**Hand-over after the visit to the storage and vehicle-conversion customer**

They fit backup power in plant rooms and service vans, and want a floor-standing 48 V LiFePO4 battery, complete in its enclosure. Volume is 300 a year.

- **Cells:** they supply them. Sixteen in series give 51.2 V, 280 Ah. Each is 173.7 wide, 204.5 high and 71.7 ± 0.5 mm thick, weighs 5.6 kg, and has two M6 poles, 123 apart and 6 deep. Cells swell about 0.5 mm on every charge and thicken by 1 to 2% over their life. They must stay pressed together throughout.
- **Space:** a slot 260 wide, 850 deep and 600 mm high, over everything that sticks out. Only the front can be reached in use.
- **Mass:** 150 kg at most, the limit of the van's bay. It is hoisted in from above, and they want a factor of 4 on the lifting points.
- **Power:** 150 A continuous, either way. Cables are 50 mm² with M8 lugs, and a second set leads on to the next battery. It must switch off by hand and survive a dead short.
- **Data:** CAN and RS485 to the inverter and RS485 to other batteries, all on RJ45. The user wants to read the battery's state at the front.
- **Surroundings:** dry rooms up to 40 °C, some beside offices, so it has to be silent. The case is to be IP20.
- **Vans:** the bay holds the case, which stands across the vehicle. Hard braking therefore comes from the side; allow 10 g.
- **Service:** their technicians replace blown protection or any cell on site with hand tools.
- **Price:** our cost without cells should stay under 1,100 euros, with tooling paid off in two years.

---

## What the cells and the van ask for

Sixteen cells weigh 90 kg, which leaves 60 kg for everything else. The load cases:

- **Hoist:** I take 154 kg, or 1,510 N. Two opposite eyes may carry it all, so 755 N each, times 4.
- **Braking:** eight cells at 10 g push with 8 × 5.6 × 98 = 4.4 kN.
- **Swelling:** 0.5 mm a cell on each charge, and up to 1.4 mm with age.
- **Short:** with the cables outside, the loop has an estimated 9 milliohm, so 51.2 / 0.009 = 5.7 kA.

## Folding sixteen cells into a narrow slot

| Layout | Bare cells, mm | Verdict |
|---|---|---|
| One row of 16 | 1,147 deep | over 850 |
| Two rows side by side | 347 wide | over 260 |
| Two tiers, cells turned, two abreast and four deep | 143 × 695 | fits, but the clamp must press four pairs side by side, with four times the force on plates 695 long |
| **Two tiers of eight, face to face** | 174 × 574 | one force line a row, small end plates |

The last one wins. With 69 mm behind the front panel for controls and 32 behind the rows for the link between tiers, the case is 216 × 483 × 718.

Floor, shelf, lid and walls are of 1.5 mm sheet, stiffened by 20 mm flanges. The same pieces in 3 mm would add about 15 kg (1.26 m² × 1.5 mm × 7.85) and bring the battery to 151 kg. Screws rather than welds let technicians in.

## Keeping a breathing row pressed

A stiff clamp can't work: eight cells swelling 0.5 each would stretch rods 609 long by 4 mm, or 1,380 MPa. So a 5 mm polyurethane pad lies in each of the seven gaps, squeezed to 3.7. That is 26% with empty cells and 37% when charged. It also keeps the poles near a fixed pitch of 75.9, which springs at the row's end would not.

Four M6 rods draw a sliding press plate toward a fixed end plate until epoxy-glass sleeves stop it at 609. Shims of 1 mm take up the cells' tolerance: four at each end for thin cells, two for nominal ones, none for thick ones.

From a typical foam curve I estimate 6 kN after 1% of growth and 10 kN after 2%, still to be tested. The plates are channels of 4 mm S355. The press plate is weakest through its tapped M6 holes: 6 kN × 25.4 mm = 152 N m on about 750 mm³ gives some 200 MPa. At 10 kN it is about 340, against a yield of 355.

## Stopping a row under braking

Each row gets a 16 × 16 kerb along each lower side and an 18 × 35 packer along each upper side. Kerbs leave 1.15 mm to the row and packers 0.65 mm to the wall, so neither row gathers speed. A steel channel, on foam strips, holds the cells down between their poles. Vent gas runs along it and leaves by slots in the rear panel.

## Carrying and breaking 150 A

Current runs from the upper front pole through a 200 A class T fuse and a breaker to the positive studs. It returns from the negative studs through the battery management system (BMS) to the lower front pole. Breaker and fuse are rated 10 and 20 kA, above the 5.7 kA. A short at the studs lacks the cables: with full cells the breaker then needs 58.4 V / 10 kA = 5.8 milliohm inside the battery, to be measured before release. It must also be a non-polarised type, as current runs either way.

Straps of 20 × 3 copper carry 2.5 A/mm², the 50 mm² leads 3.0, and the narrowest tongue, 15 × 3, carries 3.3. Links between cells are stacks of ten thin leaves with a hump, so movement doesn't work on the poles; a solid bar would pass it on.

Each pole has two M8 studs, 37 apart. Lugs lie on the studs' brass collars and bridges on their end faces, so no plastic lies in a current joint.

A dropped spanner could short bare studs, so each wears a boot of soft PVC, stretched over its insulator's boss: red on plus, black on minus. The boot's closed spout is cut open for a cable and turned its way. All four are on when the battery leaves the works, and while it is wired only one pole's may be off.

## Losing heat without a fan

Total loss is about 160 W. A full discharge takes 1.9 hours and would warm 90 kg of cells by 12 K even if no heat left (1,000 J/kg K). A recharge at 150 A straight after adds as much, so the cells' temperature in steady cycling has to be worked out too.

The BMS transistors lose 20 × 0.65 = 13 W in a small area. On the press plate, that heat would stay inside. Instead the BMS hangs behind the front panel, and a 130 × 90 × 20 aluminium block leads its heat into the panel. I estimate 40 K over the room at the board and 30 K at the panel in front of it, to be tested. In a 40 °C room that panel would be at 70 °C, hot to touch. So a slotted guard of G10, 168 × 96 × 2, stands 10 before it on nylon spacers, too close for a finger to get under.

Breaker, screen, button, sockets and studs share that panel, so it is built on a bench.

## Pieces and processes at 300 a year

Press tools for the case would not pay off in two years, so sheet is lasered and bent. Only two shapes get moulds, and the boots a mandrel to be dipped on.

| Pieces | Material | Process | What it asks of the shape |
|---|---|---|---|
| Floor, shelf, lid, walls, hold-downs, brackets | galvanised steel DX51D | laser, brake | reliefs at box corners; pressed-in nuts |
| Front and rear panel | galvanised steel DX51D, front white | laser | flat |
| End and press plates, eyes | steel S355, zinc | laser, brake | holes near bends drilled afterwards |
| Liners, separators, panel guard | G10 laminate | router | rounded inside corners |
| Kerbs, packers | ABS V0 | sawn bar | constant section |
| Pads, cushion strips | foam | die cutting | plain outlines |
| Straps, bridges | copper ETP, tinned | laser, brake | one thickness, 3 mm |
| Links, riser, fuse strap | copper leaves | stacked, welded at ends | loose middle |
| Terminal studs; BMS terminals | brass C360 | turned; milled | |
| Fuse holder | GPO-3 | milled | |
| Terminal insulators | BMC | hot-pressed | draft, one parting face |
| Stud boots | soft PVC | dipped on a mandrel | even wall, closed spout |
| Bezel | PC-ABS V0 | injection moulded | draft |

Breaker, fuse, screen, button, sockets, lugs, stand-off insulators, sleeves and fasteners are bought.

## Building upward, closing the string last

1. Stand the slack clamp on the floor, set in the cells and draw up the rods. No row is ever lifted.
2. Fit hold-down, busbar board and walls; link the cells and cover the row.
3. Fit the shelf and build the upper row likewise, but leave it uncovered.
4. Bolt the black lead to its strap, plug in the harnesses and screw on the finished front panel.
5. Fit the riser between the tiers, plug in the upper busbar board, then fit the fuse and cover the row.
6. Close rear and lid, fit the eyes, and push the boots over the studs.

## Check against the brief

| Target | Verdict |
|---|---|
| 260 × 850 × 600 | met: 229 × 765 × 526 over screw heads, boots and eyes, which leaves 85 in depth for cables |
| 150 kg | 136 kg by estimate, under by less than a tenth, so the first battery is to be weighed |
| 51.2 V, 280 Ah | met: sixteen in series |
| 150 A | to be tested warm; 3.3 A/mm² at most in bars and leads, between joints |
| Dead short | to be tested; some BMS inputs may dip below the BMS's own ground, and the monitor must bear that |
| Cells pressed for life | to be tested; after 2% growth the press plate is within 5% of yield, too close on an estimated force: it must be thicker, unless the pads' measured curve shows less |
| Hoisting, factor 4 | to be proof-loaded; pulled at the top of its hole, the eye's root sees 755 N × 11.6 mm on 100 × 3, 58 MPa, or 233 at four times the load |
| 10 g sideways | missed as drawn: the walls must be stiffened along the packers and then tested, as half of 4.4 kN between the lower screw rows gives 2.2 kN × 62 × 181.5 / 243.5 = 102 N m on 600 × 1.5² / 6 = 225 mm³, some 450 MPa, above DX51D's yield; the walls will bow and must spring back |
| Silent, 40 °C | silent: no fan; temperatures to be tested, as in a 40 °C room the BMS board may reach 80 °C and the panel before it 70 °C, which is hot to touch; the guard keeps fingers off that part of the panel, but it slows the air, so all temperatures must be tested with it on; the steel behind it sheds only some 5 of the 13 W, so the bare steel round it, above the sockets and under the screen, may be nearly as hot: it must be measured too, and the guard made larger if it is too hot to touch |
| IP20 | met for the case: nothing 12.5 across gets in, as open holes are 7.5 wide at most and the lid's flange stands behind the 14 × 16 pry window; boots cover the studs, and the installer must push them back on over the lugs; their grip is to be tested |
| M8 lugs, RJ45 | fit: four studs, four sockets; data links to be tested, as firmware is still to be written |
| Use from the front | met for switch, studs and sockets; the screen is to be tested once it has firmware |
| Fuse and cells by hand tools | missed: hand tools do, but only once the battery is out of its slot, since the lid is screwed on from all four sides; a lower cell also means taking out the upper row and shelf. Getting it out takes a hoist: will the buyer have one wherever a cell may fail? The fuse, at least, must come within reach from the front before release; its place there, its leads and its cover have to be worked out |
| 1,100 euros | not costed: the parts, and two moulds and a mandrel spread over 600 batteries, must be priced before release; tool-free sheet, sawn bar and bought controls serve it |

## A fuse out of reach, and walls too weak

The model below still has the fuse under the lid, out of reach from the front, and walls without the stiffening that 10 g asks for.

design.py (build123d, millimetres) builds the pieces and their assembly, and ends with product, the parts list, where each made piece names the folder of its shop programs. Its other words: bodies: what moves as one, the first standing still; joins: how the copies of a body hold; joints: a tree, each at 0 in the pose drawn; holds_by: the pair that keeps a setting, or hand, or load; order: each copy with the way it comes from, and how far; show: about six seconds of the product at work; comes_out: pulls right out; yearly: how many are made in a year; spec: the ratings, loads, sizes and flows of such a product; tools: tool points with their payload; harnesses: wires and cables with their ends, holds and runs, cut to length. Part 1 of 4:

FILE: design.py
"""51.2 V, 280 Ah LiFePO4 battery: sixteen prismatic cells, eight above eight, in a narrow screwed steel case."""

from math import atan2, copysign, cos, radians, sin, tan

from build123d import *


# ---- Case. x from the middle of the front panel, y back from its face, z up from the floor.
WIDTH, HEIGHT, DEPTH = 216, 483, 718
SHEET = 1.5  # walls, trays and screen clamp; an inside bend radius that isn't named is one thickness
PANEL, PANEL_CORNER = 2, 1
FLANGE = 20
INNER_X = WIDTH / 2 - SHEET
MID_Y, MID_Z = DEPTH / 2, HEIGHT / 2
SHELF_Z = 243.5
TIERS = {"lower": 0, "upper": SHELF_Z}  # underside of each tier's tray
SCREW_EDGE, SCREW_PITCH = 9.5, 171  # screw rows: from a tray's outer face, and along the side
SIDE_SCREWS_Y = [MID_Y + SCREW_PITCH * k for k in range(-2, 3)]
END_SCREWS_X = (-70, 0, 70)
FLOOR_END_SCREWS, LID_END_SCREWS = dict(zip(END_SCREWS_X, (5, 5, 5))), dict(zip(END_SCREWS_X, (5, 4, 5)))  # thread at each
EDGE_SCREW_X, EDGE_SCREWS_DZ = 98, (37, 120.5, 204)
EDGE_SCREWS_Z = [MID_Z + side * dz for side in (-1, 1) for dz in EDGE_SCREWS_DZ]
BEND_ZONE, RELIEF = 2 * SHEET, 4  # how far a bend, and the relief at its end, reach in from a flange's outer face
FLANGE_GAP = 0.5  # between a wall's flange and the end flanges of floor and lid
FLANGE_STUB, FLANGE_CUT = 6, (371, 438, 2)  # what is left of a wall's flange where breaker and bridge pass: from, to, corner
LID_PLAY = 0.25  # a side
PRY_AT, PRY_WINDOW = (35, 467), (14, 16, 2)  # in the rear panel, for a screwdriver under the lid's flange
SHELF_GAP = 5  # from the panels, to clear the walls' clinch nuts
SHELF_BAY = (158, 55, 8)  # cut-back for the BMS and leads: width, rear edge, corner
SHELF_NOTCH = (40, 696, 4)  # for the tier riser: width, front edge, corner
SHELF_LUG, SHELF_SCREWS_X = 72, (-16, 16)  # a flange behind the foot studs, screwed to the rear panel with M5
VENT_SLOT, VENT_PITCH, VENT_COUNT = (20, 3), 8, 12
VENTS = [(25, 226), (25, 444)]
EARTH, EARTH_STUD = (60, 50), 6
STUD_LENGTH = 16  # of the pressed-in earth and foot studs
CLEAR = {3: 3.4, 4: 4.5, 5: 5.5, 6: 6.6, 8: 9}  # ISO 273 clearance holes
CLINCH = {3: (4.2, 6.3, 1.5), 4: (5.4, 7.9, 2), 5: (6.4, 8.7, 2), 6: (8.7, 11, 4)}  # hole, body, height

# ---- Lifting eyes
EYE_T, EYE_LENGTH, EYE_LEAN, EYE_BEND = 3, 100, 20, 6
EYE_SCREWS, EYE_CORNER = 86, 7
EYE_FOOT = (8, 9.5)  # below and above the screw row
EYE_PEAK, EYE_NOSE = 53, 22  # where its slopes meet, and the radius between them
EYE_HOLE, EYE_HOLE_UP = 25, 20
EYES_Y = (SIDE_SCREWS_Y[0] + EYE_SCREWS / 2, SIDE_SCREWS_Y[-1] - EYE_SCREWS / 2)
EYE_SCREWS_Y = [y + side * EYE_SCREWS / 2 for y in EYES_Y for side in (-1, 1)]
LID_SCREWS_Y = sorted(SIDE_SCREWS_Y[1:-1] + EYE_SCREWS_Y)
LID_SCREW_Z = HEIGHT - SCREW_EDGE

# ---- Cell modules, heights from the tray's underside
CELL_W, CELL_T, CELL_H, POLE_TOP = 173.7, 71.7, 204.5, 207.2  # prismatic 280 Ah
POLE_X, POLE_D, POLE_SCREW, POLE_THREAD = 61.5, 18, 6, 6  # M6, 6 deep
POLE_STUD, POLE_STUD_IN, POLE_STUD_KEY = 20, 5.5, 3  # a set screw, held by its key while the nut is drawn
CELL_CORNER, PLINTH, CELL_VENT = 3, (28, 1, 4), (28, 16, 0.8)  # plinth under a pole: across, high, corner
CELLS = 8  # a tier
LINER, SEPARATOR, BLANK_CORNER = 1, 0.5, 2
# The pads are squeezed 26 % with the cells empty, 37 % when each has swollen by 0.5 on charge, and 54 % after 1 % of growth with age.
FOAM, FOAM_SQUEEZED, FOAM_SIZE, FOAM_CORNER = 5, 3.7, (165, 195), 5
CELL_PITCH = CELL_T + SEPARATOR + FOAM_SQUEEZED
# Shims set that squeeze, and so the preload: a row of cells of 71.2 takes four at each end, one of 72.2 none. A spare separator gives half a step.
SHIMS = 2  # at each end, as thick as a liner
STACK = (CELLS - 1) * CELL_PITCH + CELL_T + 2 * (1 + SHIMS) * LINER
STACK_REAR = 684
STACK_FRONT, STACK_Y = STACK_REAR - STACK, STACK_REAR - STACK / 2
CELL_DY = [(k - (CELLS - 1) / 2) * CELL_PITCH for k in range(CELLS)]
FIRST_Y, LAST_Y = STACK_Y + CELL_DY[0], STACK_Y + CELL_DY[-1]
CELL_Z = SHEET + LINER
CELL_TOP = CELL_Z + CELL_H
SIDE_LINER_H, ROUTED_CORNER, LINER_GAP = 232, 2.2, 1.5  # the gap is to each plate
TENON, TENON_REACH, TENON_SLOT = 30, 20, (4, 30.4, 1)  # the side liner's tenons stay in the plates' slots when the clamp is open
PACKER_LENGTH, PACKER = 600, (18, 35)  # across, high
KERB, KERB_CORNER, KERB_HOLE = 16, 2, 9  # the holes clear the tray's clinch nuts
KERB_HOLES = [(y - STACK_Y, SCREW_EDGE - SHEET) for y in SIDE_SCREWS_Y[1:-1]]
REAR_LINER, REAR_LINER_Z = (46, 260), 330
PLATE_T, PLATE_W, PLATE_H, PLATE_FLANGE, PLATE_BEND = 4, 202, 190, 20, 7.5
PLATE_TOP, PLATE_LIP = SHEET + PLATE_H, (80, 24)  # the top flange is wider under the hold-down: long, reach
END_FOOT, PRESS_FOOT, FOOT_CORNER, FOOT_ROOT = (80, 28), (22, 49), 3, 9  # tongues on the lower flanges: width, reach
END_STUD, PRESS_STUD, FOOT_STUD = (28, 20), (90, 39), 5  # the trays' M5 studs: x, and out from the plate's back
PRESS_TRAVEL, PRESS_SPARE = 17, 1.5  # in its slots: the clamp opens to 626, and the thickest cells, charged, take 622.1 with loose pads
FEET = [(side * x, STACK_Y + end * (STACK / 2 + out)) for end, (x, out) in ((-1, PRESS_STUD), (1, END_STUD)) for side in (-1, 1)]
ROD_X, ROD_DZ = 93, 72  # from the plate's middle
RODS = [(side * ROD_X, PLATE_H / 2 + dz) for dz in (-ROD_DZ, ROD_DZ) for side in (-1, 1)]
ROD_D, ROD_LENGTH, SLEEVE = 6, 655, (6.2, 10)  # M6, grade 8.8; the sleeves set the row's length, at which full cells bear 3.7 kN
ROD_OUT = 19  # before the row, when both nuts are drawn up

# ---- Hold-down, busbar board and roof liner, one over the other on each row
HOLD_T, HOLD_W, HOLD_H, HOLD_FOOT = 3, 80, 25.5, 44
HOLD_SCREWS_X, HOLD_SCREW_OUT, HOLD_SCREW = (-13, 13), 17.5, 6  # M6, in the plates' top flanges
STRIP, STRIP_SQUEEZED, STRIP_X = (8, 590, 3), 2, 27  # foam between it and the cells
HOLD_Z = CELL_TOP + STRIP_SQUEEZED
VENT_WINDOW = (30, 36, 5)  # over each cell's vent
PCB, PCB_HOLE, PCB_CORNER = 1.6, 3.2, 3
BUS_BOARD, BUS_HEADER_X = (70, 490), 21
STANDOFF, POST, POST_STUD, POST_TAPPED = (3, 4.2, 8), 16, 6, 9  # M3, under and over the board
POSTS = [(0, dy + CELL_PITCH / 2) for dy in CELL_DY[::2]]
BOARD_TOP = HOLD_Z + STANDOFF[2] + PCB
ROOF_Z, ROOF_W, ROOF_Y = BOARD_TOP + POST, 180, (41, 712)  # it reaches over fuse and riser
ROOF_NOTCH, ROOF_NOTCHES_X = (40, 10), (6, -POLE_X)  # for the negative bridge in front, and the riser behind
PROBE, PROBE_EDGE, PROBE_AT, PROBE_CELLS = (12, 4, 4), 1, (-4, 13), (1, 5)  # stuck on the cell behind its vent
PROBE_HEADER = (0, 44)  # between two vent windows, facing right, so that the probe's lead has a loop to plug in by
HEADER_DEEP, HEADER_PITCH, TWO_ROWS = 10, 2, (20, 22, 24)  # side-entry JST PH, and PHD for those with two rows; their pins lie so far inside the edge
# The busbar board's header from pin 1 on. It counts its taps from the front pole.
BUS_PINS = "- SUPPLY TAP0 READ0 TAP2 READ2 TAP4 READ4 TAP6 READ6 TAP8 READ8 T2B T2A T1B T1A TAP7 READ7 TAP5 READ5 TAP3 READ3 TAP1 READ1"

# ---- Busbars and fuse
BAR_T, BAR_W, LINK_W, BAR_CORNER = 3, 20, 24, 4
LEAVES, HUMP, HUMP_BEND = 10, (42, 10), 6  # links and fuse strap give at a hump of loose leaves: long, high
POLE_SLOT, END_SLOT = (9, 7), (10, 7)  # a row's end poles lie within 1.75 of their places
LINK_Z = CELL_Z + POLE_TOP
BUS_Z = LINK_Z + BAR_T  # top of the copper on a pole
LINKS = [(POLE_X * (-1) ** k, CELL_DY[k] + CELL_PITCH / 2) for k in range(CELLS - 1)]
LINK_POLES = [(x, dy + side * CELL_PITCH / 2) for x, dy in LINKS for side in (-1, 1)]
END_POLES = [(-POLE_X, CELL_DY[0]), (-POLE_X, CELL_DY[-1])]
# The poles that are tapped, from front to rear, and the way along the row that each one's ring lug points
TAPS = {**dict.fromkeys([END_POLES[0], *LINK_POLES[1:-1:2]], 1), **dict.fromkeys([LINK_POLES[-2], END_POLES[1]], -1)}
TAP_X, TAP_ASIDE, TAP_Z, TAP_KNEES_X = 30, 26, 230, (35, 42)  # its wire is soldered in the board on the bench, and crosses the hold-down's flange
TAP_PADS = [(copysign(TAP_X, x), dy + way * TAP_ASIDE) for (x, dy), way in TAPS.items()]
RING_LUG, RING_BARREL, RING_REACH = (6.4, 12, 0.8), (3.4, 5), 18
GROMMET, GROMMET_LIP = (3, 6, 9), 1.5  # bore, waist, across
GROMMET_MOUTH = 5  # the open slot through which it is pressed down into its seat
RISER_Y = 705  # the face on which riser and rear tier strap lap
STRAP_REACH = RISER_Y - LAST_Y
LAP_Z, LAP_END, STRAP_TOP = 224, 11, 233.5
LAP_SLOT = (11, 7)  # in the riser: the tiers may lie 2.5 nearer or further apart
RISER_JOG, RISER_JOG_Z = 4, (237, 244)  # between these heights it steps back from the upper end plate
MINUS_X, MINUS_Z, MINUS_PITCH = -70, 168, 25.4  # two insulators on the press plate carry the minus strap and the black lead's lug
SUPPORTS_Z = (MINUS_Z, MINUS_Z - MINUS_PITCH)
SUPPORT_AF, SUPPORT_H, SUPPORT_SCREW, SUPPORT_TAPPED, SUPPORT_STUD = 18, 25, 6, 9.5, 12  # M6 at both ends
MINUS_Y = STACK_FRONT - PLATE_T - SUPPORT_H
RISER_SLEEVE, SLEEVE_WALL, SLEEVE_GRIP = (234, 446), 0.8, 0.05  # shrunk tight between these heights
FUSE_PITCH = 42.9  # class T to UL 248-15, 110 to 200 A, on M8 studs
FUSE_BLADES, FUSE_BODY, FUSE_CORNER, FUSE_HOLE = (61.9, 22.2), (26.9, 21.4), 2, 8.6  # the body: across, long
FUSE_X, FUSE_Y = [-76 + FUSE_PITCH * k for k in range(2)], STACK_FRONT - HOLD_SCREW_OUT
FUSE_Z, FUSE_BLADE = SHELF_Z + BUS_Z + BAR_T, 4.8
STRAP_FLAT = 14  # of fuse strap and minus strap, from each end to the hump or crank
HOLDER_Z = SHELF_Z + PLATE_TOP
HOLDER_X, HOLDER_W, HOLDER_CORNER = (-90, 24), 20, 3
HOLDER_TROUGH = (23, 5)  # for the fuse's body: wide, deep
HOLDER_STEP_X = -22.5  # from here on it lies on the hold-down's foot
HEAD_POCKET, HEAD_POCKET_R = (16, 13.3), 3.5  # for the head of an M8 bolt
LIMITER, LIMITER_HOLE = (8.2, 10, 6), 10.2  # steel sleeve between that head and its nut: bore, across, long
LIMITER_PROUD = 0.2  # of the laminate, so that the sleeve takes the nut's whole pull
HOLDER_BORE, HOLDER_SINK = 13, 10  # keeps an earthed M6 cap screw 5 clear of the fuse
LUG_REACH, LUG_BARREL, LUG_BORE = 42, 14, (10, 1.5)  # 50 mm2 tube lug; beyond this mouth the crimped strands fill its bore
LUG_SLEEVE_ON, LUG_SLEEVE_OVER = 21, 12  # a lug's heat-shrink sleeve: on the barrel, and over the cable
LUG_MOUTH = (LUG_REACH, 0, LUG_BARREL / 2)
LUG_PALM, LUG_NECK, LUG_CORNER = 10, 19, 7  # from its hole to the palm's ends and to the barrel
LUG_THROAT, LUG_HEEL = 15, 1  # width of the slope from palm to barrel, and the rise of its underside
FERRULE_W, FERRULE_COLLAR = 12, 10

# ---- Power terminals
PAIR_X, STUD_PITCH, STUD_Z = 50, 37, 442
STUDS_X = [pair * PAIR_X + side * STUD_PITCH / 2 for pair in (-1, 1) for side in (-1, 1)]
INSULATOR_D, INSULATOR_BASE, INSULATOR_WAIST, INSULATOR_EDGE = 42, 7, 6, 2.5
BOSS_D, BOSS_TOP, BOSS_DRAFT, BOSS_EDGE = 33, 13.5, 4, 1  # a small edge leaves the boot a flank to grip
SPIGOT_D, SPIGOT_L, SPIGOT_HOLE = 16, 7.5, 16.6
SEAT_R = 0.3  # at the spigots' roots and in the pockets, within the play of panel and collar
BACKING_D, BACKING_T = 34, 6
COLLAR_AF, COLLAR_D, COLLAR_TOP, COLLAR_CHAMFER = 16, 18.5, 14.5, 1  # the stud's hexagon; heights are from the panel's face
COLLAR_SEAT, COLLAR_LEAD_IN = 7.5, 1.5  # it sits 6 deep in the insulator, which takes the nuts' torque
STUD_D, STUD_TIP, STUD_CHAMFER = 8, 30.5, 1  # M8, for lugs with 8.4 holes, up to 4 thick under a plain washer
STUD_RELIEF = (6.2, 2)  # the M8's undercut: across, long
TAIL_D, TAIL_PITCH, TAIL_CHAMFER, STUD_TAIL, STUD_PLAY = 12, 1.25, 0.8, 17, 0.2  # M12 x 1.25
TAIL_SCREW, TAIL_TAPPED, TAIL_DRILL = 6, 14, (5, 16.5, 118)  # M6 in its end, for the bridge; the drill: across, deep, point
DISC_SPRING, DISC_FITTED, DISC_LAND = (12.2, 25, 1.5), 1.9, 1  # DIN 2093 A25, 2.05 high when free: 1.1 kN on the insulators
BRIDGE_Y = STUD_TAIL
BRIDGE_TURN_X, BRIDGE_ARM_Z, TONGUE_W, TONGUE_IN, BRIDGE_RELIEF = -97, 418, 15, 14.5, 1  # positive bridge
BRIDGE_LEG_X, BRIDGE_STEP_Z, BRIDGE_KNEE_Z, BRIDGE_SLOT = 14, 369, 245, (7.6, CLEAR[6])  # negative bridge
DRAFT, ROOT_R = 1, 0.8  # of the mouldings: draft, and the radius at the root of bosses and rims
BOOT_D, BOOT_FOOT, BOOT_TOP, BOOT_WALL = 36, 8, 33, 1.5  # heights are from the panel's face
BOOT_SPOUT, BOOT_AXIS = (16.5, 50), COLLAR_TOP + LUG_BARREL / 2  # its bore, and its reach from the stud, past the lug's barrel

# ---- Breaker: one pole of 27 on EN 60715 rail
BREAKER_X, BREAKER_Z = -51.5, 394
BREAKER_W, NOSE_W, NOSE_OUT, NOSE_EDGE, NOSE_PLAY = 27, 45, 5, 1, 1
NOSE_NOTCH, NOSE_NOTCHES, NOSE_SEAM = (4.5, 1.2, 2), 38, 0.3
FLAG_AT, FLAG = (3.5, -8.5), (2.5, 6, 1)
BREAKER_L, SHOULDER_Y, RAIL_Y = 82, 11, 55
CLAMP_DX, CLAMP_Z, ACCESS_D = 33, 398, 7.5  # its terminal screws, and the panel's holes to them
CLAMP_Y, CLAMP_DEEP, CLAMP_WELL, CLAMP_SCREW = 38.5, 15, 16, 12
CLAMP_SCREW_D, CLAMP_WELL_D, CLAMP_W, CLAMP_FUNNEL, CLAMP_FUNNEL_H = 5, 10, 16, 2, 14
CLAMPED = {-1: BAR_T, 1: 6}  # thickness of the tongue on the left and the ferrule on the right
TOGGLE_DX, TOGGLE_OUT, TOGGLE_LEAN = -8, 1, 35
DRUM_R, DRUM_W, CHEEK_R, CHEEKS_W = 8.5, 13, 9, 22
TOGGLE_REACH, TOGGLE_STEM, TOGGLE_BAR, TOGGLE_EDGE = 16, 4, (5, 21, 6), 1.2
PIVOT_D, PIVOT_BORE, DRUM_PLAY = 3, 3.1, 0.4
RAIL_W, RAIL_TROUGH, RAIL_H, RAIL_T, RAIL_SLOT, RAIL_SLOTS = 35, 27, 7.5, 1, (15, 5.3), 25  # EN 60715
RAIL_L, RAIL_BEND, RAIL_Z, RAIL_SCREWS = 45, 0.8, 404.5, 20
FOOT_RECESS, FOOT_HOOKS = (35.3, 1.2), (31, 5)  # the breaker's DIN foot: wide and deep
BRACKET_SCREWS = [(-70, 370), (-20, 370)]
BRACKET_T, BRACKET_X, BRACKET_Z = 2.5, (-78, -12), (362.5, 380, 424)  # z of the foot's edge, step and top

# ---- Button, screen, label
BUTTON, BUTTON_D, BUTTON_KEY, BUTTON_RING, BUTTON_TRAVEL = (38, 393), 14, 9.5, 6.5, 1.5
BUTTON_RIM, BUTTON_CHAMFER, KEY_OUT, KEY_EDGE, KEY_SEAM = 1.5, 1, 1.7, 0.4, 0.3
BUTTON_BODY_D, KEY_IN, KEY_PLAY = 10, 3, 0.2  # the play is that of all keys, sliders and plugs
BUTTON_HOLE, BUTTON_THREAD, BUTTON_BACK, BUTTON_NUT = 12.4, (12, 11), 16, (2.5, 15)  # M12 x 0.75
SCREEN_Z, SCREEN, SCREEN_SUNK = 304.5, (97, 55), 0.3
BEZEL, BEZEL_T, BEZEL_CORNER, BEZEL_EDGE = (140, 98), 3, 3, 1
BEZEL_RIM, BEZEL_PLAY = (1.6, 2.5), 0.4  # thick, high; a side, in the panel and round the glass
SCREEN_CUTOUT, SCREEN_BODY, SCREEN_BACK = (130, 80), (105.5, 67.2), 11
BEZEL_BOSSES, BEZEL_BOSS_D, BEZEL_PILOT = (115, 56), 6, 2.2  # for 2.9 tapping screws
SCREEN_CLAMP, CLAMP_WINDOW = (128, 88), (26, 20, 3)
SCREEN_PAD, SCREEN_PADS_DZ = (100, 6), 30.5  # two foam strips press the screen's rim on the bezel with about 100 N
SCREEN_FOAM, SCREEN_FOAM_SQUEEZED = 2, 1.4
BEZEL_BOSS_L = SCREEN_BACK + SCREEN_FOAM_SQUEEZED
SCREEN_PLUG_X, SCREEN_PLUG_Y = -30, 18  # the mouth of its socket
SCREEN_SOCKET, SOCKET_WALL = (5.2, 12.5, 5.9), 0.8  # JST XH, 4 ways: deep, long and high inside
LABEL, LABEL_AT = (62, 41, 0.15, 1.5), (-60, 78)

# ---- Communication board
COMM_Z, COMM_HOLES = 124, (158, 40)
COMM_BOARD, COMM_SPACER = (168, 50), 14
COMM_Y = PANEL + COMM_SPACER
COMM_SCREWS = [(sx * COMM_HOLES[0] / 2, COMM_Z + sz * COMM_HOLES[1] / 2) for sx in (-1, 1) for sz in (-1, 1)]
COMM_STUDS = [(-9, 130), (28, 137)]  # welded behind the panel, between the sockets; they take the push and pull of plugs
WELD_STUD_D, WELD_FLANGE, WELD_STUD_TAPPED = 5, (6.5, 0.8), 8  # M3
COMM_PLUG_X = 52  # its header leaves room for a driver at the corner screw
RJ45_X, RJ45, RJ45_MOUTH, JACK_PITCH = (10, 65), (29, 15.5), 11.9, 14
SERIAL_X, SERIAL, SERIAL_MOUTH = 37.5, (14, 16.5), 9.9
JACK_SILL, JACK_H, JACK_LATCH, JACK_DEEP = -5.5, 6.9, ((6.2, 8.5), (4.1, 10.6)), 13  # IEC 60603-7
PEG_D, PEG_L, PEG_PLAY = 2.4, 3, 0.2  # two under each socket
PEG_IN, PEG_UP = 2.5, 3.3  # from its ends and from its middle
RESET_AT, RESET, RESET_KEY, RESET_TRAVEL = (-69, 125), (7.5, 7.5), 3.5, 0.3
RESET_Y, RESET_KEY_Y = 2, 4  # the switch's face and its key's foot, behind the panel's face
DIP_AT, DIP, DIP_PITCH, DIP_SLIDER, DIP_TRAVEL = (-53, 125), (12, 10.5), 2.54, (1.5, 2, 2.5), 2
DIP_Y, DIP_SLIDER_Y = 1, 2.5
DIP_X = [(k - 1.5) * DIP_PITCH for k in range(4)]
RELAY_AT, RELAY, RELAY_PITCH, RELAY_PLUG = (-21, 122), (16.6, 7.5), 3.81, (16, 10, 9)
RELAY_H, RELAY_RISER = 9.2, 7  # the upright header, and the strip that brings it up to the panel's face
RELAY_OUT = RELAY_RISER + RELAY_H - COMM_Y
RELAY_CHAMFER, WIRE_ENTRY, WIRE_ENTRY_DOWN = 2, (2.6, 3.2, 6), 1
RELAY_WELL_D, RELAY_WELL_DEEP, RELAY_WELL_OUT = 2.8, 1.5, 3  # over the plug's screws
RELAY_NOSE, RELAY_PULL = (14.6, 5.4, 7), 20
LAMPS_Z, ON_LAMP, RUN_X, ALARM_X, CHARGE_X, CHARGE_PITCH = 110, (-79, 117.5), -67, -58.5, -45.5, 5.2
LAMP_D, LAMP_OUT, LAMP_DOME = 3, 1.2, 1.3
LAMP_FOOT_D, LAMP_FOOT_H = 4.2, 13
ALARM_LAMP = (ALARM_X, LAMPS_Z)
GREEN_LAMPS = [ON_LAMP, (RUN_X, LAMPS_Z), *[(CHARGE_X + CHARGE_PITCH * k, LAMPS_Z) for k in range(6)]]
PORTS = [*[((x, COMM_Z), RJ45) for x in RJ45_X], ((SERIAL_X, COMM_Z), SERIAL), (RESET_AT, RESET), (DIP_AT, DIP), (RELAY_AT, RELAY)]
PORT_PLAY = 0.6

# ---- BMS, on spacers behind screen and communication board
BMS_Z, BMS_HOLES, BMS_MIDDLE_DZ = 204.5, (94, 304), (29, 5.5)
BMS_SCREWS = [(sx * BMS_HOLES[0] / 2, BMS_Z + dz) for sx, middle in zip((-1, 1), BMS_MIDDLE_DZ) for dz in (-BMS_HOLES[1] / 2, middle, BMS_HOLES[1] / 2)]
SPARE_HOLES = [(0, BMS_Z + side * BMS_HOLES[1] / 2) for side in (-1, 1)]
BMS, BMS_T, BMS_SPACER = (102, 314), 2, 22
HEAT_PLATE, UNDER_GAP, OVER_GAP = 2, 2, 6
PAD_SQUEEZE = 0.5  # the heat pads are so much thicker than their gaps
HEAT_BLOCK, BLOCK_Z, BLOCK_HOLE = (130, 90, 20), 197, 7  # between base plate and front panel, on the two middle spacers
BLOCK_HOLES = [(-x, z - BLOCK_Z) for x, z in BMS_SCREWS[1::3]]
GUARD, GUARD_CORNER, GUARD_OUT = (168, 96, 2), 3, 10  # before the panel where the block warms it; a finger of 12 doesn't get under it
GUARD_SLOT, GUARD_SLOTS, GUARD_HOLES = (36, 6), (12, 42, 11, 2), (152, 80)
GUARD_SCREWS = [(sx * GUARD_HOLES[0] / 2, BLOCK_Z + sz * GUARD_HOLES[1] / 2) for sx in (-1, 1) for sz in (-1, 1)]
PANEL_PAD = BMS_SPACER - HEAT_BLOCK[2] + PAD_SQUEEZE
BASE_PLATE_Y = PANEL + BMS_SPACER
BMS_Y = BASE_PLATE_Y + HEAT_PLATE + UNDER_GAP
PARTS_Y = BMS_Y + BMS_T
COVER_Y = PARTS_Y + OVER_GAP
POWER_Z, POWER_X, BMS_RAIL = 155, 34, (12, 150)  # P- at -x, B- at +x
BMS_TERMINAL, TERMINAL_CORNER, TERMINAL_SCREW, TERMINAL_HOLES = (14, 38, 10), 1, 6, 19  # two M6
TERMINAL_PEG, PEG_PITCH, PEG_HOLE = (4, 4.8), 32, 4.3  # two pegs, soldered through rail and board, take the bolts' torque
PLATE_ROOM, PAD_OVER = 4, 14  # the heat plate round the parts that pass it; the pad beyond the transistors' middles
TERMINAL_Y = PARTS_Y + BAR_T + BMS_TERMINAL[2]
FET_X, FET_PITCH, FETS, FET_H = (-15, 5), 14.5, 10, 4.5  # charge and discharge row
FET_BODY, FET_TAB, FET_TAB_OUT = (9.2, 10), (9.2, 9, 1.3), 1.3  # TO-263
FET_LEG, FET_LEG_X, FET_LEG_PITCH = (5, 1.2, 0.6), -7, 5.08
FETS_Z = [POWER_Z + (k - (FETS - 1) / 2) * FET_PITCH for k in range(FETS)]
CHOKE_AT, CHOKE_D, CHOKE_BORE, CHOKE_H, CHOKE_EDGE = (-32, 338), 24, 10, 10, 2.5
CAPS_AT, CAP_D, CAP_L, CAP_PITCH, CAP_AXIS, CAP_CRADLE = (-32, 300), 10, 30, 12, 5.5, 2
CAPS_X = [CAPS_AT[0] + side * CAP_PITCH / 2 for side in (-1, 1)]
BMS_PLUGS = {"lower": (1, 251), "upper": (1, 287), "supply": (1, 323), "button": (1, 340), "screen": (-1, 268)}  # each header's side and height
BMS_PLUG_X = 10  # the communication header, on the lower edge
# J1 to J6 from pin 1 on. No two have as many ways, nor as many as a busbar board's, so each plug fills only its own.
BMS_PINS = {
    "lower": "T2 GND T1 GND " + " ".join(f"TAP{k} READ{k}" for k in range(CELLS, -1, -1)),
    "upper": "T4 GND T3 GND " + " ".join(f"TAP{k} READ{k}" for k in range(2 * CELLS, CELLS, -1)),
    "supply": "B+ - -",
    "button": "BUTTON GND RING GND",
    "screen": "GND SCREEN_RX SCREEN_TX - +12V",
    "comm": "+5V GND SDA SCL RESET CAN_TX CAN_RX INV_TX INV_RX INV_DE BANK_TX BANK_RX BANK_DE PC_TX PC_RX GND",
}
BMS_WAYS = {name: len(pins.split()) for name, pins in BMS_PINS.items()}

# ---- Harnesses and what holds them
BUNDLES = {"plus": 12.2, "lower": 7.6, "upper": 7.4, "comm": 5.3, "screen": 2.9, "button": 2.9}  # across, over their covers
SADDLE, SADDLE_TOP, SADDLE_SLOT = (13, 8, 6.5), 9.5, (3, 1.3)  # screw-on mount for a tie of 2.5
SADDLE_FLOOR, SADDLE_WELL = 1.5, 6.2  # under and round its screw's head
EDGE_CLIP, EDGE_CLIP_JAW, EDGE_CLIP_SLOT = (10, 8, 5), 8, (5, 1.6)  # mount for a tie of 4.6: along, across and out from the edge that it grips
TIE_BRIDGE = 1.2  # over the slot of either
ROW_TIE = (BUS_HEADER_X, 95)  # a saddle in each hold-down, before the busbar board's plug and beside the first vent
EDGE_TIES = {"lower": (58, "lower"), "upper": (82, "upper"), "plus": (63, "upper")}  # where each bundle passes a press plate's top flange: x, tier
PANEL_TIES = {"lower": (74, 218), "upper": (74, 322), "comm": (60, 68), "screen": (-74, 286), "button": (60, 372)}  # saddles on weld studs
# The free stretches: each one's length, and the points through which the fitter leads it
PLUS_WAYS = ([72, (38, 56, 462), (55, 50, 452)], [90, (61, 39, 413), (50, 37, 400), (35, 37, 394), (18, 38, 396)])  # fuse to tie to breaker
PLUS_SLANT = [0.15, -0.2, -1]  # the way it passes that tie, just above the middle of its bow
MINUS_WAY = [220, (20, 52, 38), (-18, 50, 22), (-58, 44, 40)]  # 200 of it let the panel lie face down before the case
SENSE_WAYS = {  # from the busbar board to the row's tie, the flange's, the panel's and the BMS; the third lets the panel stand 50 off
    "lower": ([41], [88, (28, 68, 224), (50, 50, 212)], [145, (58, 58, 162), (66, 52, 142), (74, 32, 165)], [47, (70, 31, 242)]),
    "upper": ([41], [108, (34, 71, 469), (66, 66, 464)], [136, (75, 57, 395), (69, 56, 368)], [50]),
}
SUPPLY_WAY = [45, (66, 33, 310)]  # it leaves the upper harness at the panel's tie
COMM_WAYS = ([92, (22, 32, 30), (48, 28, 32)], [36, (57, 19, 86)])  # these three from the BMS to their ties, and on
SCREEN_WAYS = ([36], [56, (-60, 19, 304)])
BUTTON_WAYS = ([42], [44, (48, 25, 392)])
TAP_LENGTH, PROBE_LENGTH, PROBE_WAY = 49, 58, [(9, 13, 10), (11, 24, 18), (12, 38, 16)]  # the probe's points are from the middle of its cell's top

# ---- Standard fasteners
PAN = {2.9: (5.5, 2.4), 3: (5.6, 2.4), 4: (8, 3.1), 5: (9.5, 3.7)}  # head across, high
BUTTON_HEAD = {3: (5.7, 1.65, 2), 4: (7.6, 2.2, 2.5), 5: (9.5, 2.75, 3)}  # across, high, key
CAP_HEAD = {6: (10, 6, 5)}  # across, high, key
LOCK_NUT = {5: (6.2, 8), 6: (7, 10)}  # high, flats
HEXAGON = {6: (10, 4, 5.2, 3.2), 8: (13, 5.3, 6.8, 4), 12: (18, 7.5, 10.8, 6)}  # flats; head, nut and thin nut high
WASHER = {5: (5.3, 10, 1), 6: (6.4, 12, 1.6), 8: (8.4, 16, 1.6)}  # ISO 7089
SPRING_WASHER, SPRING_SPLIT = (8.1, 14.8, 2), 0.8  # DIN 127, pressed flat
CONICAL = {6: (6.4, 14, 1.5), 8: (8.4, 18, 2)}  # DIN 6796, pressed flat
CLINCH_SHANK = 0.9  # how far a clinch nut enters its sheet
SPACER_AF, SPACER_RING = 5.5, (3.2, 6)  # M3: across the brass ones' flats; bore and outside of the nylon ones
HOLDER_H = SHELF_Z + BUS_Z - HEXAGON[8][3] - HOLDER_Z
HOLDER_POCKET = HOLDER_H - LIMITER[2] + LIMITER_PROUD

ON_BASE = (Align.CENTER, Align.CENTER, Align.MIN)
HANGING = (Align.CENTER, Align.CENTER, Align.MAX)


# ======== Shared sketches and shapes

def folded(plane, path, t, r=None):
    """A band t wide on the left of path, with inside radius r at each corner: the section of a bent sheet."""
    r = r or t
    points = [Vector(p) for p in path]
    ways = [(b - a).normalized() for a, b in zip(points, points[1:])]
    lefts = [Vector(-w.Y, w.X) for w in (ways[0], *ways, ways[-1])]
    others = [p + (a + b) * (t / (1 + a.dot(b))) for p, a, b in zip(points, lefts, lefts[1:])]
    with BuildSketch(plane) as section:
        Polygon(*points, *reversed(others), align=None)
        for p, q, a, b in zip(points[1:], others[1:], ways, ways[1:]):
            inside, outside = (q, p) if a.cross(b).Z > 0 else (p, q)
            fillet(section.vertices().sort_by_distance(inside)[0], r)
            fillet(section.vertices().sort_by_distance(outside)[0], r + t)
    return section.sketch


def twin_round(d):
    """Two rounds about a pair of studs, blended at the waist."""
    with BuildSketch() as outline:
        with GridLocations(STUD_PITCH, 0, 2, 1):
            Circle(d / 2)
        fillet(outline.vertices().filter_by_position(Axis.X, -1, 1), INSULATOR_WAIST)
    return outline.sketch


def on_bms(x, z):
    """A place on the panel, seen from behind, from the middle of the BMS."""
    return -x, z - BMS_Z


def bms_outline():
    with BuildSketch() as outline:
        RectangleRounded(*BMS, PCB_CORNER)
        with Locations([on_bms(*p) for p in BMS_SCREWS]):
            Circle(PCB_HOLE / 2, mode=Mode.SUBTRACT)
    return outline.sketch


def blank(width, length, t, r=BLANK_CORNER):
    with BuildPart() as part:
        with BuildSketch():
            RectangleRounded(width, length, r)
        extrude(amount=t)
    return part.part


def ring(bore, outside, high):
    with BuildPart() as part:
        with BuildSketch():
            Circle(outside / 2)
            Circle(bore / 2, mode=Mode.SUBTRACT)
        extrude(amount=high)
    return part.part


# ======== Case

def make_side_wall():
    """Origin: middle of the lower edge, outside. Turned round, it is the other wall. Its flanges stand between those of floor and lid."""
    end, long = MID_Y - PANEL, HEIGHT - 2 * (FLANGE + FLANGE_GAP)
    with BuildPart() as part:
        with BuildSketch(Plane.YZ):
            with Locations((0, MID_Z)):
                Rectangle(2 * end, HEIGHT)
                with GridLocations(2 * end, 0, 2, 1):
                    Rectangle(2 * BEND_ZONE, long, mode=Mode.SUBTRACT)
                with GridLocations(2 * end, long + SHEET, 2, 2):
                    SlotOverall(2 * RELIEF, SHEET, mode=Mode.SUBTRACT)  # bend reliefs
        extrude(amount=-SHEET)
        extrude(folded(Plane.XY.offset(MID_Z), [(-FLANGE, -end), (0, -end), (0, end), (-FLANGE, end)], SHEET), long / 2, both=True)
        with BuildSketch(Plane.XZ.offset(-end)):
            with Locations((-FLANGE_STUB, FLANGE_CUT[0])):
                RectangleRounded(FLANGE, FLANGE_CUT[1] - FLANGE_CUT[0], FLANGE_CUT[2], align=(Align.MAX, Align.MIN))
        extrude(amount=SHEET, mode=Mode.SUBTRACT)
        with BuildSketch(Plane.YZ):
            with Locations([(y - MID_Y, z + SCREW_EDGE) for y in SIDE_SCREWS_Y for z in TIERS.values()]):
                Circle(CLEAR[4] / 2)
            with Locations([(y - MID_Y, LID_SCREW_Z) for y in LID_SCREWS_Y]):
                Circle(CLEAR[5] / 2)
        extrude(amount=-SHEET, mode=Mode.SUBTRACT)
        with BuildSketch(Plane.XZ):
            with Locations([(EDGE_SCREW_X - WIDTH / 2, z) for z in EDGE_SCREWS_Z]):
                Circle(CLINCH[4][0] / 2)
        extrude(amount=MID_Y, both=True, mode=Mode.SUBTRACT)
    return part.part


def tray(side_screws, thread, end_screws, studs, play=0):
    """Flanges up; without end screws it has no end flanges. Origin: middle of the underside."""
    side, end = INNER_X - play, MID_Y - PANEL - play
    half = end - (BEND_ZONE if end_screws else SHELF_GAP)
    with BuildPart() as part:
        extrude(folded(Plane.XZ, [(-side, FLANGE), (-side, 0), (side, 0), (side, FLANGE)], SHEET), half, both=True)
        with BuildSketch(Plane.YZ):
            with Locations([(y - MID_Y, SCREW_EDGE) for y in side_screws]):
                Circle(CLINCH[thread][0] / 2)
        extrude(amount=side, both=True, mode=Mode.SUBTRACT)
        if end_screws:
            extrude(folded(Plane.YZ, [(-end, FLANGE), (-end, 0), (end, 0), (end, FLANGE)], SHEET), side - BEND_ZONE, both=True)
            with BuildSketch():
                with GridLocations(2 * side, 2 * end, 2, 2):
                    RectangleRounded(2 * RELIEF, 2 * RELIEF, SHEET / 2)  # reliefs at the box corners
            extrude(amount=FLANGE, mode=Mode.SUBTRACT)
            with BuildSketch(Plane.XZ):
                for x, d in end_screws.items():
                    with Locations((x, SCREW_EDGE)):
                        Circle(CLINCH[d][0] / 2)
            extrude(amount=MID_Y, both=True, mode=Mode.SUBTRACT)
        if studs:
            with BuildSketch():
                with Locations([(x, y - MID_Y) for x, y in FEET]):
                    Circle(FOOT_STUD / 2)  # pressed-in studs for the module
            extrude(amount=SHEET, mode=Mode.SUBTRACT)
    return part.part


def make_floor():
    return tray(SIDE_SCREWS_Y, 4, FLOOR_END_SCREWS, studs=True)


def make_lid():
    return tray(LID_SCREWS_Y, 5, LID_END_SCREWS, studs=False, play=LID_PLAY)


def make_shelf():
    end = MID_Y - PANEL
    with BuildPart() as part:
        add(tray(SIDE_SCREWS_Y, 4, None, studs=True))
        extrude(folded(Plane.YZ, [(end - SHELF_GAP, 0), (end, 0), (end, FLANGE)], SHEET), SHELF_LUG / 2, both=True)
        with BuildSketch(Plane.XZ.offset(-end)):
            with Locations([(x, SCREW_EDGE) for x in SHELF_SCREWS_X]):
                Circle(CLINCH[5][0] / 2)
        extrude(amount=SHEET, mode=Mode.SUBTRACT)
        with BuildSketch():
            with Locations((0, -MID_Y)):
                RectangleRounded(SHELF_BAY[0], 2 * SHELF_BAY[1], SHELF_BAY[2])
            with Locations((-POLE_X, MID_Y)):
                RectangleRounded(SHELF_NOTCH[0], 2 * (DEPTH - SHELF_NOTCH[1]), SHELF_NOTCH[2])
        extrude(amount=SHEET, mode=Mode.SUBTRACT)
    return part.part


def end_panel():
    """Origin: middle of the lower edge, inside; z points out of the case."""
    with BuildPart() as part:
        with BuildSketch():
            RectangleRounded(WIDTH, HEIGHT, PANEL_CORNER, align=(Align.CENTER, Align.MIN))
            with Locations([(side * EDGE_SCREW_X, z) for side in (-1, 1) for z in EDGE_SCREWS_Z]):
                Circle(CLEAR[4] / 2, mode=Mode.SUBTRACT)
            for z, screws in ((SCREW_EDGE, FLOOR_END_SCREWS), (LID_SCREW_Z, LID_END_SCREWS)):
                for x, d in screws.items():
                    with Locations((x, z)):
                        Circle(CLEAR[d] / 2, mode=Mode.SUBTRACT)
        extrude(amount=PANEL)
    return part.part


def make_front_panel():
    with BuildPart() as part:
        add(end_panel())
        with BuildSketch():
            with Locations([(x, STUD_Z) for x in STUDS_X]):
                Circle(SPIGOT_HOLE / 2)
            with Locations((BREAKER_X, BREAKER_Z)):
                Rectangle(NOSE_W + NOSE_PLAY, BREAKER_W + NOSE_PLAY)  # window for a modular device's nose
            with Locations([(BREAKER_X + side * CLAMP_DX, CLAMP_Z) for side in (-1, 1)]):
                Circle(ACCESS_D / 2)
            with Locations(BUTTON):
                Circle(BUTTON_HOLE / 2)
            with Locations((0, SCREEN_Z)):
                RectangleRounded(*SCREEN_CUTOUT, BEZEL_CORNER)
            with Locations(BRACKET_SCREWS + COMM_SCREWS + BMS_SCREWS + SPARE_HOLES + GUARD_SCREWS + GREEN_LAMPS + [ALARM_LAMP]):
                Circle(CLEAR[3] / 2)
            for spot, (w, h) in PORTS:
                with Locations(spot):
                    Rectangle(w + PORT_PLAY, h + PORT_PLAY)
        extrude(amount=PANEL, mode=Mode.SUBTRACT)
    return part.part


def make_rear_panel():
    with BuildPart() as part:
        add(end_panel())
        with BuildSketch():
            with Locations([(-x, z) for x, z in VENTS]), GridLocations(VENT_PITCH, 0, VENT_COUNT, 1):
                SlotOverall(*VENT_SLOT, rotation=90)  # way out for vent gas
            with Locations((-EARTH[0], EARTH[1])):
                Circle(EARTH_STUD / 2)  # pressed-in earth stud
            with Locations([(-x, SHELF_Z + SCREW_EDGE) for x in SHELF_SCREWS_X]):
                Circle(CLEAR[5] / 2)
            with Locations((-PRY_AT[0], PRY_AT[1])):
                RectangleRounded(*PRY_WINDOW)
        extrude(amount=PANEL, mode=Mode.SUBTRACT)
    return part.part


def make_lifting_eye():
    """Origin: between its screws, on the wall; x points outward. The ear leans in toward the sling."""
    below, above = EYE_FOOT
    bend = Axis((-EYE_BEND, 0, above), (0, -1, 0))
    lean = radians(EYE_LEAN)
    ear = Plane((EYE_BEND * (cos(lean) - 1), 0, above + EYE_BEND * sin(lean)), x_dir=(0, 1, 0), z_dir=(cos(lean), 0, sin(lean)))
    with BuildPart() as part:
        with BuildSketch(Plane.YZ) as foot:
            with Locations((0, (above - below) / 2)):
                Rectangle(EYE_LENGTH, above + below)
            fillet(foot.vertices().group_by(Axis.Y)[0], EYE_CORNER)
            with GridLocations(EYE_SCREWS, 0, 2, 1):
                Circle(CLEAR[5] / 2, mode=Mode.SUBTRACT)
        extrude(amount=EYE_T)
        with BuildSketch(Plane.XY.offset(above)):
            Rectangle(EYE_T, EYE_LENGTH, align=(Align.MIN, Align.CENTER))
        revolve(axis=bend, revolution_arc=EYE_LEAN)
        with BuildSketch(ear) as outline:
            Polygon((-EYE_LENGTH / 2, 0), (EYE_LENGTH / 2, 0), (0, EYE_PEAK), align=None)
            fillet(outline.vertices().sort_by(Axis.Y)[-1], EYE_NOSE)
            with Locations((0, EYE_HOLE_UP)):
                Circle(EYE_HOLE / 2, mode=Mode.SUBTRACT)
        extrude(amount=EYE_T)
    return part.part

# ======== Cell modules

def make_cell():
    """Prismatic 280 Ah cell with M6 poles; the positive one, on its round plinth, is at +x."""
    with BuildPart() as part:
        add(blank(CELL_W, CELL_T, CELL_H, CELL_CORNER))
        with BuildSketch(Plane.XY.offset(CELL_H)):
            with Locations((POLE_X, 0)):
                Circle(PLINTH[0] / 2)
            with Locations((-POLE_X, 0)):
                RectangleRounded(PLINTH[0], PLINTH[0], PLINTH[2])
        extrude(amount=PLINTH[1])
        with BuildSketch(Plane.XY.offset(CELL_H)):
            SlotOverall(*CELL_VENT[:2])  # burst vent
        extrude(amount=-CELL_VENT[2], mode=Mode.SUBTRACT)
        with Locations((0, 0, POLE_TOP)), GridLocations(2 * POLE_X, 0, 2, 1):
            Cylinder(POLE_D / 2, POLE_TOP - CELL_H, align=HANGING)
            Hole(POLE_SCREW / 2, POLE_THREAD)
    return part.part


def clamp_plate(foot):
    """A channel whose back presses the cells; foot is the outline of its lower flange. Origin: middle of the back's lower edge; the flanges point to +y."""
    (long, lip), reach = PLATE_LIP, foot.bounding_box().max.Y
    with BuildPart() as part:
        extrude(foot, PLATE_H / 2)
        with BuildSketch(Plane.XY.offset(PLATE_H / 2)):
            Rectangle(PLATE_W, PLATE_FLANGE, align=(Align.CENTER, Align.MIN))
            Trapezoid(long + 2 * lip, lip, 45, align=(Align.CENTER, Align.MIN))
        extrude(amount=PLATE_H / 2)
        extrude(folded(Plane.YZ, [(reach, PLATE_H), (0, PLATE_H), (0, 0), (reach, 0)], PLATE_T, PLATE_BEND), PLATE_W / 2, both=True, mode=Mode.INTERSECT)
        with Locations([(x, HOLD_SCREW_OUT, PLATE_H) for x in HOLD_SCREWS_X]):
            Hole(HOLD_SCREW / 2, PLATE_T)
        with BuildSketch(Plane.XZ):
            with Locations(RODS):
                Circle(CLEAR[ROD_D] / 2)
            with Locations((0, PLATE_H / 2)), GridLocations(CELL_W + LINER, 0, 2, 1):
                RectangleRounded(*TENON_SLOT)
        extrude(amount=-PLATE_T, mode=Mode.SUBTRACT)
    return part.part


def make_end_plate():
    """Stands fast at the rear of a row."""
    with BuildSketch() as foot:
        Rectangle(PLATE_W, PLATE_FLANGE, align=(Align.CENTER, Align.MIN))
        Trapezoid(END_FOOT[0] + 2 * END_FOOT[1], END_FOOT[1], 45, align=(Align.CENTER, Align.MIN))
        with Locations((0, END_STUD[1])), GridLocations(2 * END_STUD[0], 0, 2, 1):
            Circle(CLEAR[FOOT_STUD] / 2, mode=Mode.SUBTRACT)
    return clamp_plate(foot.sketch)


def make_press_plate():
    """Slides back on its studs as the rods are drawn up. Its feet stand on both sides of the BMS."""
    with BuildSketch() as foot:
        Rectangle(PLATE_W, PLATE_FLANGE, align=(Align.CENTER, Align.MIN))
        with GridLocations(2 * PRESS_STUD[0], 0, 2, 1):
            Rectangle(*PRESS_FOOT, align=(Align.CENTER, Align.MIN))
        fillet(foot.vertices().sort_by_distance((0, PLATE_FLANGE))[:2], FOOT_ROOT)
        fillet(foot.vertices().group_by(Axis.Y)[-1], FOOT_CORNER)
        with Locations((0, PRESS_STUD[1] - PRESS_TRAVEL / 2)), GridLocations(2 * PRESS_STUD[0], 0, 2, 1):
            SlotCenterToCenter(PRESS_TRAVEL + PRESS_SPARE, CLEAR[FOOT_STUD], rotation=90, mode=Mode.SUBTRACT)
    with BuildPart() as part:
        add(clamp_plate(foot.sketch))
        with BuildSketch(Plane.XZ):
            with Locations([(-MINUS_X, z - SHEET) for z in SUPPORTS_Z]):
                Circle(SUPPORT_SCREW / 2)  # in the lower tier, flush studs for the strap's supports are pressed in here
        extrude(amount=-PLATE_T, mode=Mode.SUBTRACT)
    return part.part


def make_hold_down():
    """A channel along the cells' tops, between their poles, with a forked foot on each plate. Origin: middle of its underside."""
    leg, end, drop, side = STACK / 2 + LINER_GAP, STACK / 2 + PLATE_LIP[1], PLATE_TOP - HOLD_Z, HOLD_W / 2
    with BuildPart() as part:
        extrude(folded(Plane.XZ, [(-side, HOLD_H), (-side, 0), (side, 0), (side, HOLD_H)], HOLD_T), leg - 2 * HOLD_T, both=True)
        extrude(folded(Plane.YZ, [(-end, drop), (-leg, drop), (-leg, 0), (leg, 0), (leg, drop), (end, drop)], HOLD_T), HOLD_FOOT / 2, both=True)
        with BuildSketch():
            with GridLocations(0, CELL_PITCH, 1, CELLS):
                RectangleRounded(*VENT_WINDOW)
            with Locations(*POSTS, (ROW_TIE[0], ROW_TIE[1] - STACK_Y)):
                Circle(STANDOFF[1] / 2)
        extrude(amount=HOLD_T, mode=Mode.SUBTRACT)
        with BuildSketch(Plane.XY.offset(drop)):
            with Locations([(x, 0) for x in HOLD_SCREWS_X]), GridLocations(0, 2 * end, 1, 2):
                SlotCenterToCenter(2 * (PLATE_LIP[1] - HOLD_SCREW_OUT), CLEAR[HOLD_SCREW], rotation=90)
        extrude(amount=HOLD_T, mode=Mode.SUBTRACT)
        with Locations([(copysign(side, x), dy, TAP_Z - HOLD_Z) for x, dy in TAP_PADS]):  # open seats for the taps' grommets
            Cylinder(GROMMET[1] / 2, 2 * HOLD_T, rotation=(0, 90, 0), mode=Mode.SUBTRACT)
            Box(2 * HOLD_T, GROMMET_MOUTH, GROMMET[2], align=ON_BASE, mode=Mode.SUBTRACT)
    return part.part


def make_cushion_strip():
    return blank(*STRIP)


def make_separator():
    return blank(CELL_W - LINER, CELL_H, SEPARATOR)


def make_foam_pad():
    return blank(*FOAM_SIZE, FOAM, FOAM_CORNER)


def make_end_liner():
    """More of the same, stuck on it, are the shims."""
    return blank(CELL_W, CELL_H, LINER)


def make_base_liner():
    return blank(CELL_W + 2 * LINER, STACK - LINER, LINER)


def make_side_liner():
    """Origin: middle of its lower edge."""
    with BuildPart() as part:
        with BuildSketch() as outline:
            Rectangle(STACK - 2 * LINER_GAP, SIDE_LINER_H, align=(Align.CENTER, Align.MIN))
            with Locations((0, PLATE_H / 2 - LINER)):
                Rectangle(STACK + 2 * TENON_REACH, TENON)
            fillet(outline.vertices(), ROUTED_CORNER)
        extrude(amount=LINER)
    return part.part


def make_side_packer():
    """Lies on the upper rod's sleeve, so that it meets the wall close under a row of screws."""
    with BuildPart() as part:
        Box(PACKER[0], PACKER_LENGTH, PACKER[1], align=ON_BASE)
    return part.part


def make_kerb():
    """Lies in the corner of a tray, under the lower rod. Origin: middle of its underside, beside the row's middle."""
    with BuildPart() as part:
        with BuildSketch(Plane.XZ):
            RectangleRounded(KERB, KERB, KERB_CORNER, align=(Align.CENTER, Align.MIN))
        extrude(amount=PACKER_LENGTH / 2, both=True)
        with BuildSketch(Plane.YZ):
            with Locations(KERB_HOLES):
                Circle(KERB_HOLE / 2)
        extrude(amount=KERB / 2, both=True, mode=Mode.SUBTRACT)
    return part.part


def make_roof_liner():
    """Covers a tier's poles, straps and fuse. It lies over hold-down and side liners, and bears a lid that slips. Origin: over the row's middle."""
    ends = [y - STACK_Y for y in ROOF_Y]
    with BuildPart() as part:
        with BuildSketch() as outline:
            with Locations((0, ends[0])):
                Rectangle(ROOF_W, ends[1] - ends[0], align=(Align.CENTER, Align.MIN))
            with Locations(*zip(ROOF_NOTCHES_X, ends)):
                Rectangle(ROOF_NOTCH[0], 2 * ROOF_NOTCH[1], mode=Mode.SUBTRACT)
            fillet(outline.vertices(), ROUTED_CORNER)
            with Locations(POSTS):
                Circle(CLEAR[3] / 2, mode=Mode.SUBTRACT)
        extrude(amount=LINER)
    return part.part


def make_rear_liner():
    return blank(*REAR_LINER, SEPARATOR)


# ======== Busbars and fuse

def make_cell_link():
    end, foot, high = (CELL_PITCH + LINK_W) / 2, HUMP[0] / 2, HUMP[1]
    with BuildPart() as part:
        extrude(folded(Plane.YZ, [(-end, 0), (-foot, 0), (high - foot, high), (foot - high, high), (foot, 0), (end, 0)], BAR_T, HUMP_BEND), LINK_W / 2, both=True)
        with BuildSketch():
            RectangleRounded(LINK_W, 2 * end, BAR_CORNER)
            with GridLocations(0, CELL_PITCH, 1, 2):
                SlotOverall(*POLE_SLOT, rotation=90, mode=Mode.SUBTRACT)
        extrude(amount=high + BAR_T, mode=Mode.INTERSECT)
    return part.part


def make_busbar_board():
    """Fuses and gathers a tier's taps. It lies in the hold-down, and bears on no pole."""
    with BuildPart() as part:
        with BuildSketch():
            RectangleRounded(*BUS_BOARD, PCB_CORNER)
            with GridLocations(0, CELL_PITCH, 1, CELLS - 2):
                RectangleRounded(*VENT_WINDOW, mode=Mode.SUBTRACT)
            with Locations(POSTS):
                Circle(PCB_HOLE / 2, mode=Mode.SUBTRACT)
        extrude(amount=PCB)
    return part.part


def make_ring_lug():
    """Crimped on a tap's wire, which leaves toward +x."""
    across, long = RING_BARREL
    with BuildPart() as part:
        with BuildSketch():
            Circle(RING_LUG[1] / 2)
            Rectangle(RING_REACH, across, align=(Align.MIN, Align.CENTER))
            Circle(RING_LUG[0] / 2, mode=Mode.SUBTRACT)
        extrude(amount=RING_LUG[2])
        with Locations((RING_REACH - long / 2, 0, (across + RING_LUG[2]) / 2)):
            Cylinder(across / 2, long, rotation=(0, 90, 0))
    return part.part


def make_grommet():
    """Origin: in the middle of its sheet."""
    bore, waist, across = GROMMET
    with BuildPart() as part:
        Cylinder(waist / 2, HOLD_T)
        with Locations([(0, 0, side * (HOLD_T + GROMMET_LIP) / 2) for side in (-1, 1)]):
            Cylinder(across / 2, GROMMET_LIP)
        Hole(bore / 2)
    return part.part


def make_tier_strap():
    """Brings the lower tier's rear pole (the origin) out to where it can be reached under the shelf, and has a clinch nut there."""
    with BuildPart() as part:
        extrude(folded(Plane.YZ, [(-LAP_END, 0), (STRAP_REACH, 0), (STRAP_REACH, STRAP_TOP - LINK_Z)], BAR_T), BAR_W / 2, both=True)
        with BuildSketch():
            SlotOverall(*END_SLOT, rotation=90)
        extrude(amount=BAR_T, mode=Mode.SUBTRACT)
        with Locations(Plane.XZ.offset(-STRAP_REACH)), Locations((0, LAP_Z - LINK_Z)):
            Hole(CLINCH[6][0] / 2, BAR_T)
    return part.part


def riser_run(top, bottom):
    """The riser's front face between two heights, as (y, z) from its pole."""
    reaches = (STRAP_REACH + RISER_JOG, STRAP_REACH + RISER_JOG, STRAP_REACH, STRAP_REACH)
    return [(y, z - SHELF_Z - LINK_Z) for y, z in zip(reaches, (top, *RISER_JOG_Z[::-1], bottom))]


def make_tier_riser():
    """Hangs from the upper tier's rear pole (the origin). Its leaves are loose between its ends, so the rows can move without working on their poles.
    It closes the string, so it goes in last and comes out first."""
    with BuildPart() as part:
        extrude(folded(Plane.YZ, [(-LAP_END, 0), *riser_run(SHELF_Z + LINK_Z, LAP_Z - LAP_END)], BAR_T, HUMP_BEND), BAR_W / 2, both=True)
        with BuildSketch():
            SlotOverall(*END_SLOT, rotation=90)
        extrude(amount=BAR_T, mode=Mode.SUBTRACT)
        with BuildSketch(Plane.XZ.offset(-STRAP_REACH)):
            with Locations((0, LAP_Z - SHELF_Z - LINK_Z)):
                SlotOverall(*LAP_SLOT, rotation=90)
        extrude(amount=-BAR_T, mode=Mode.SUBTRACT)
    return part.part
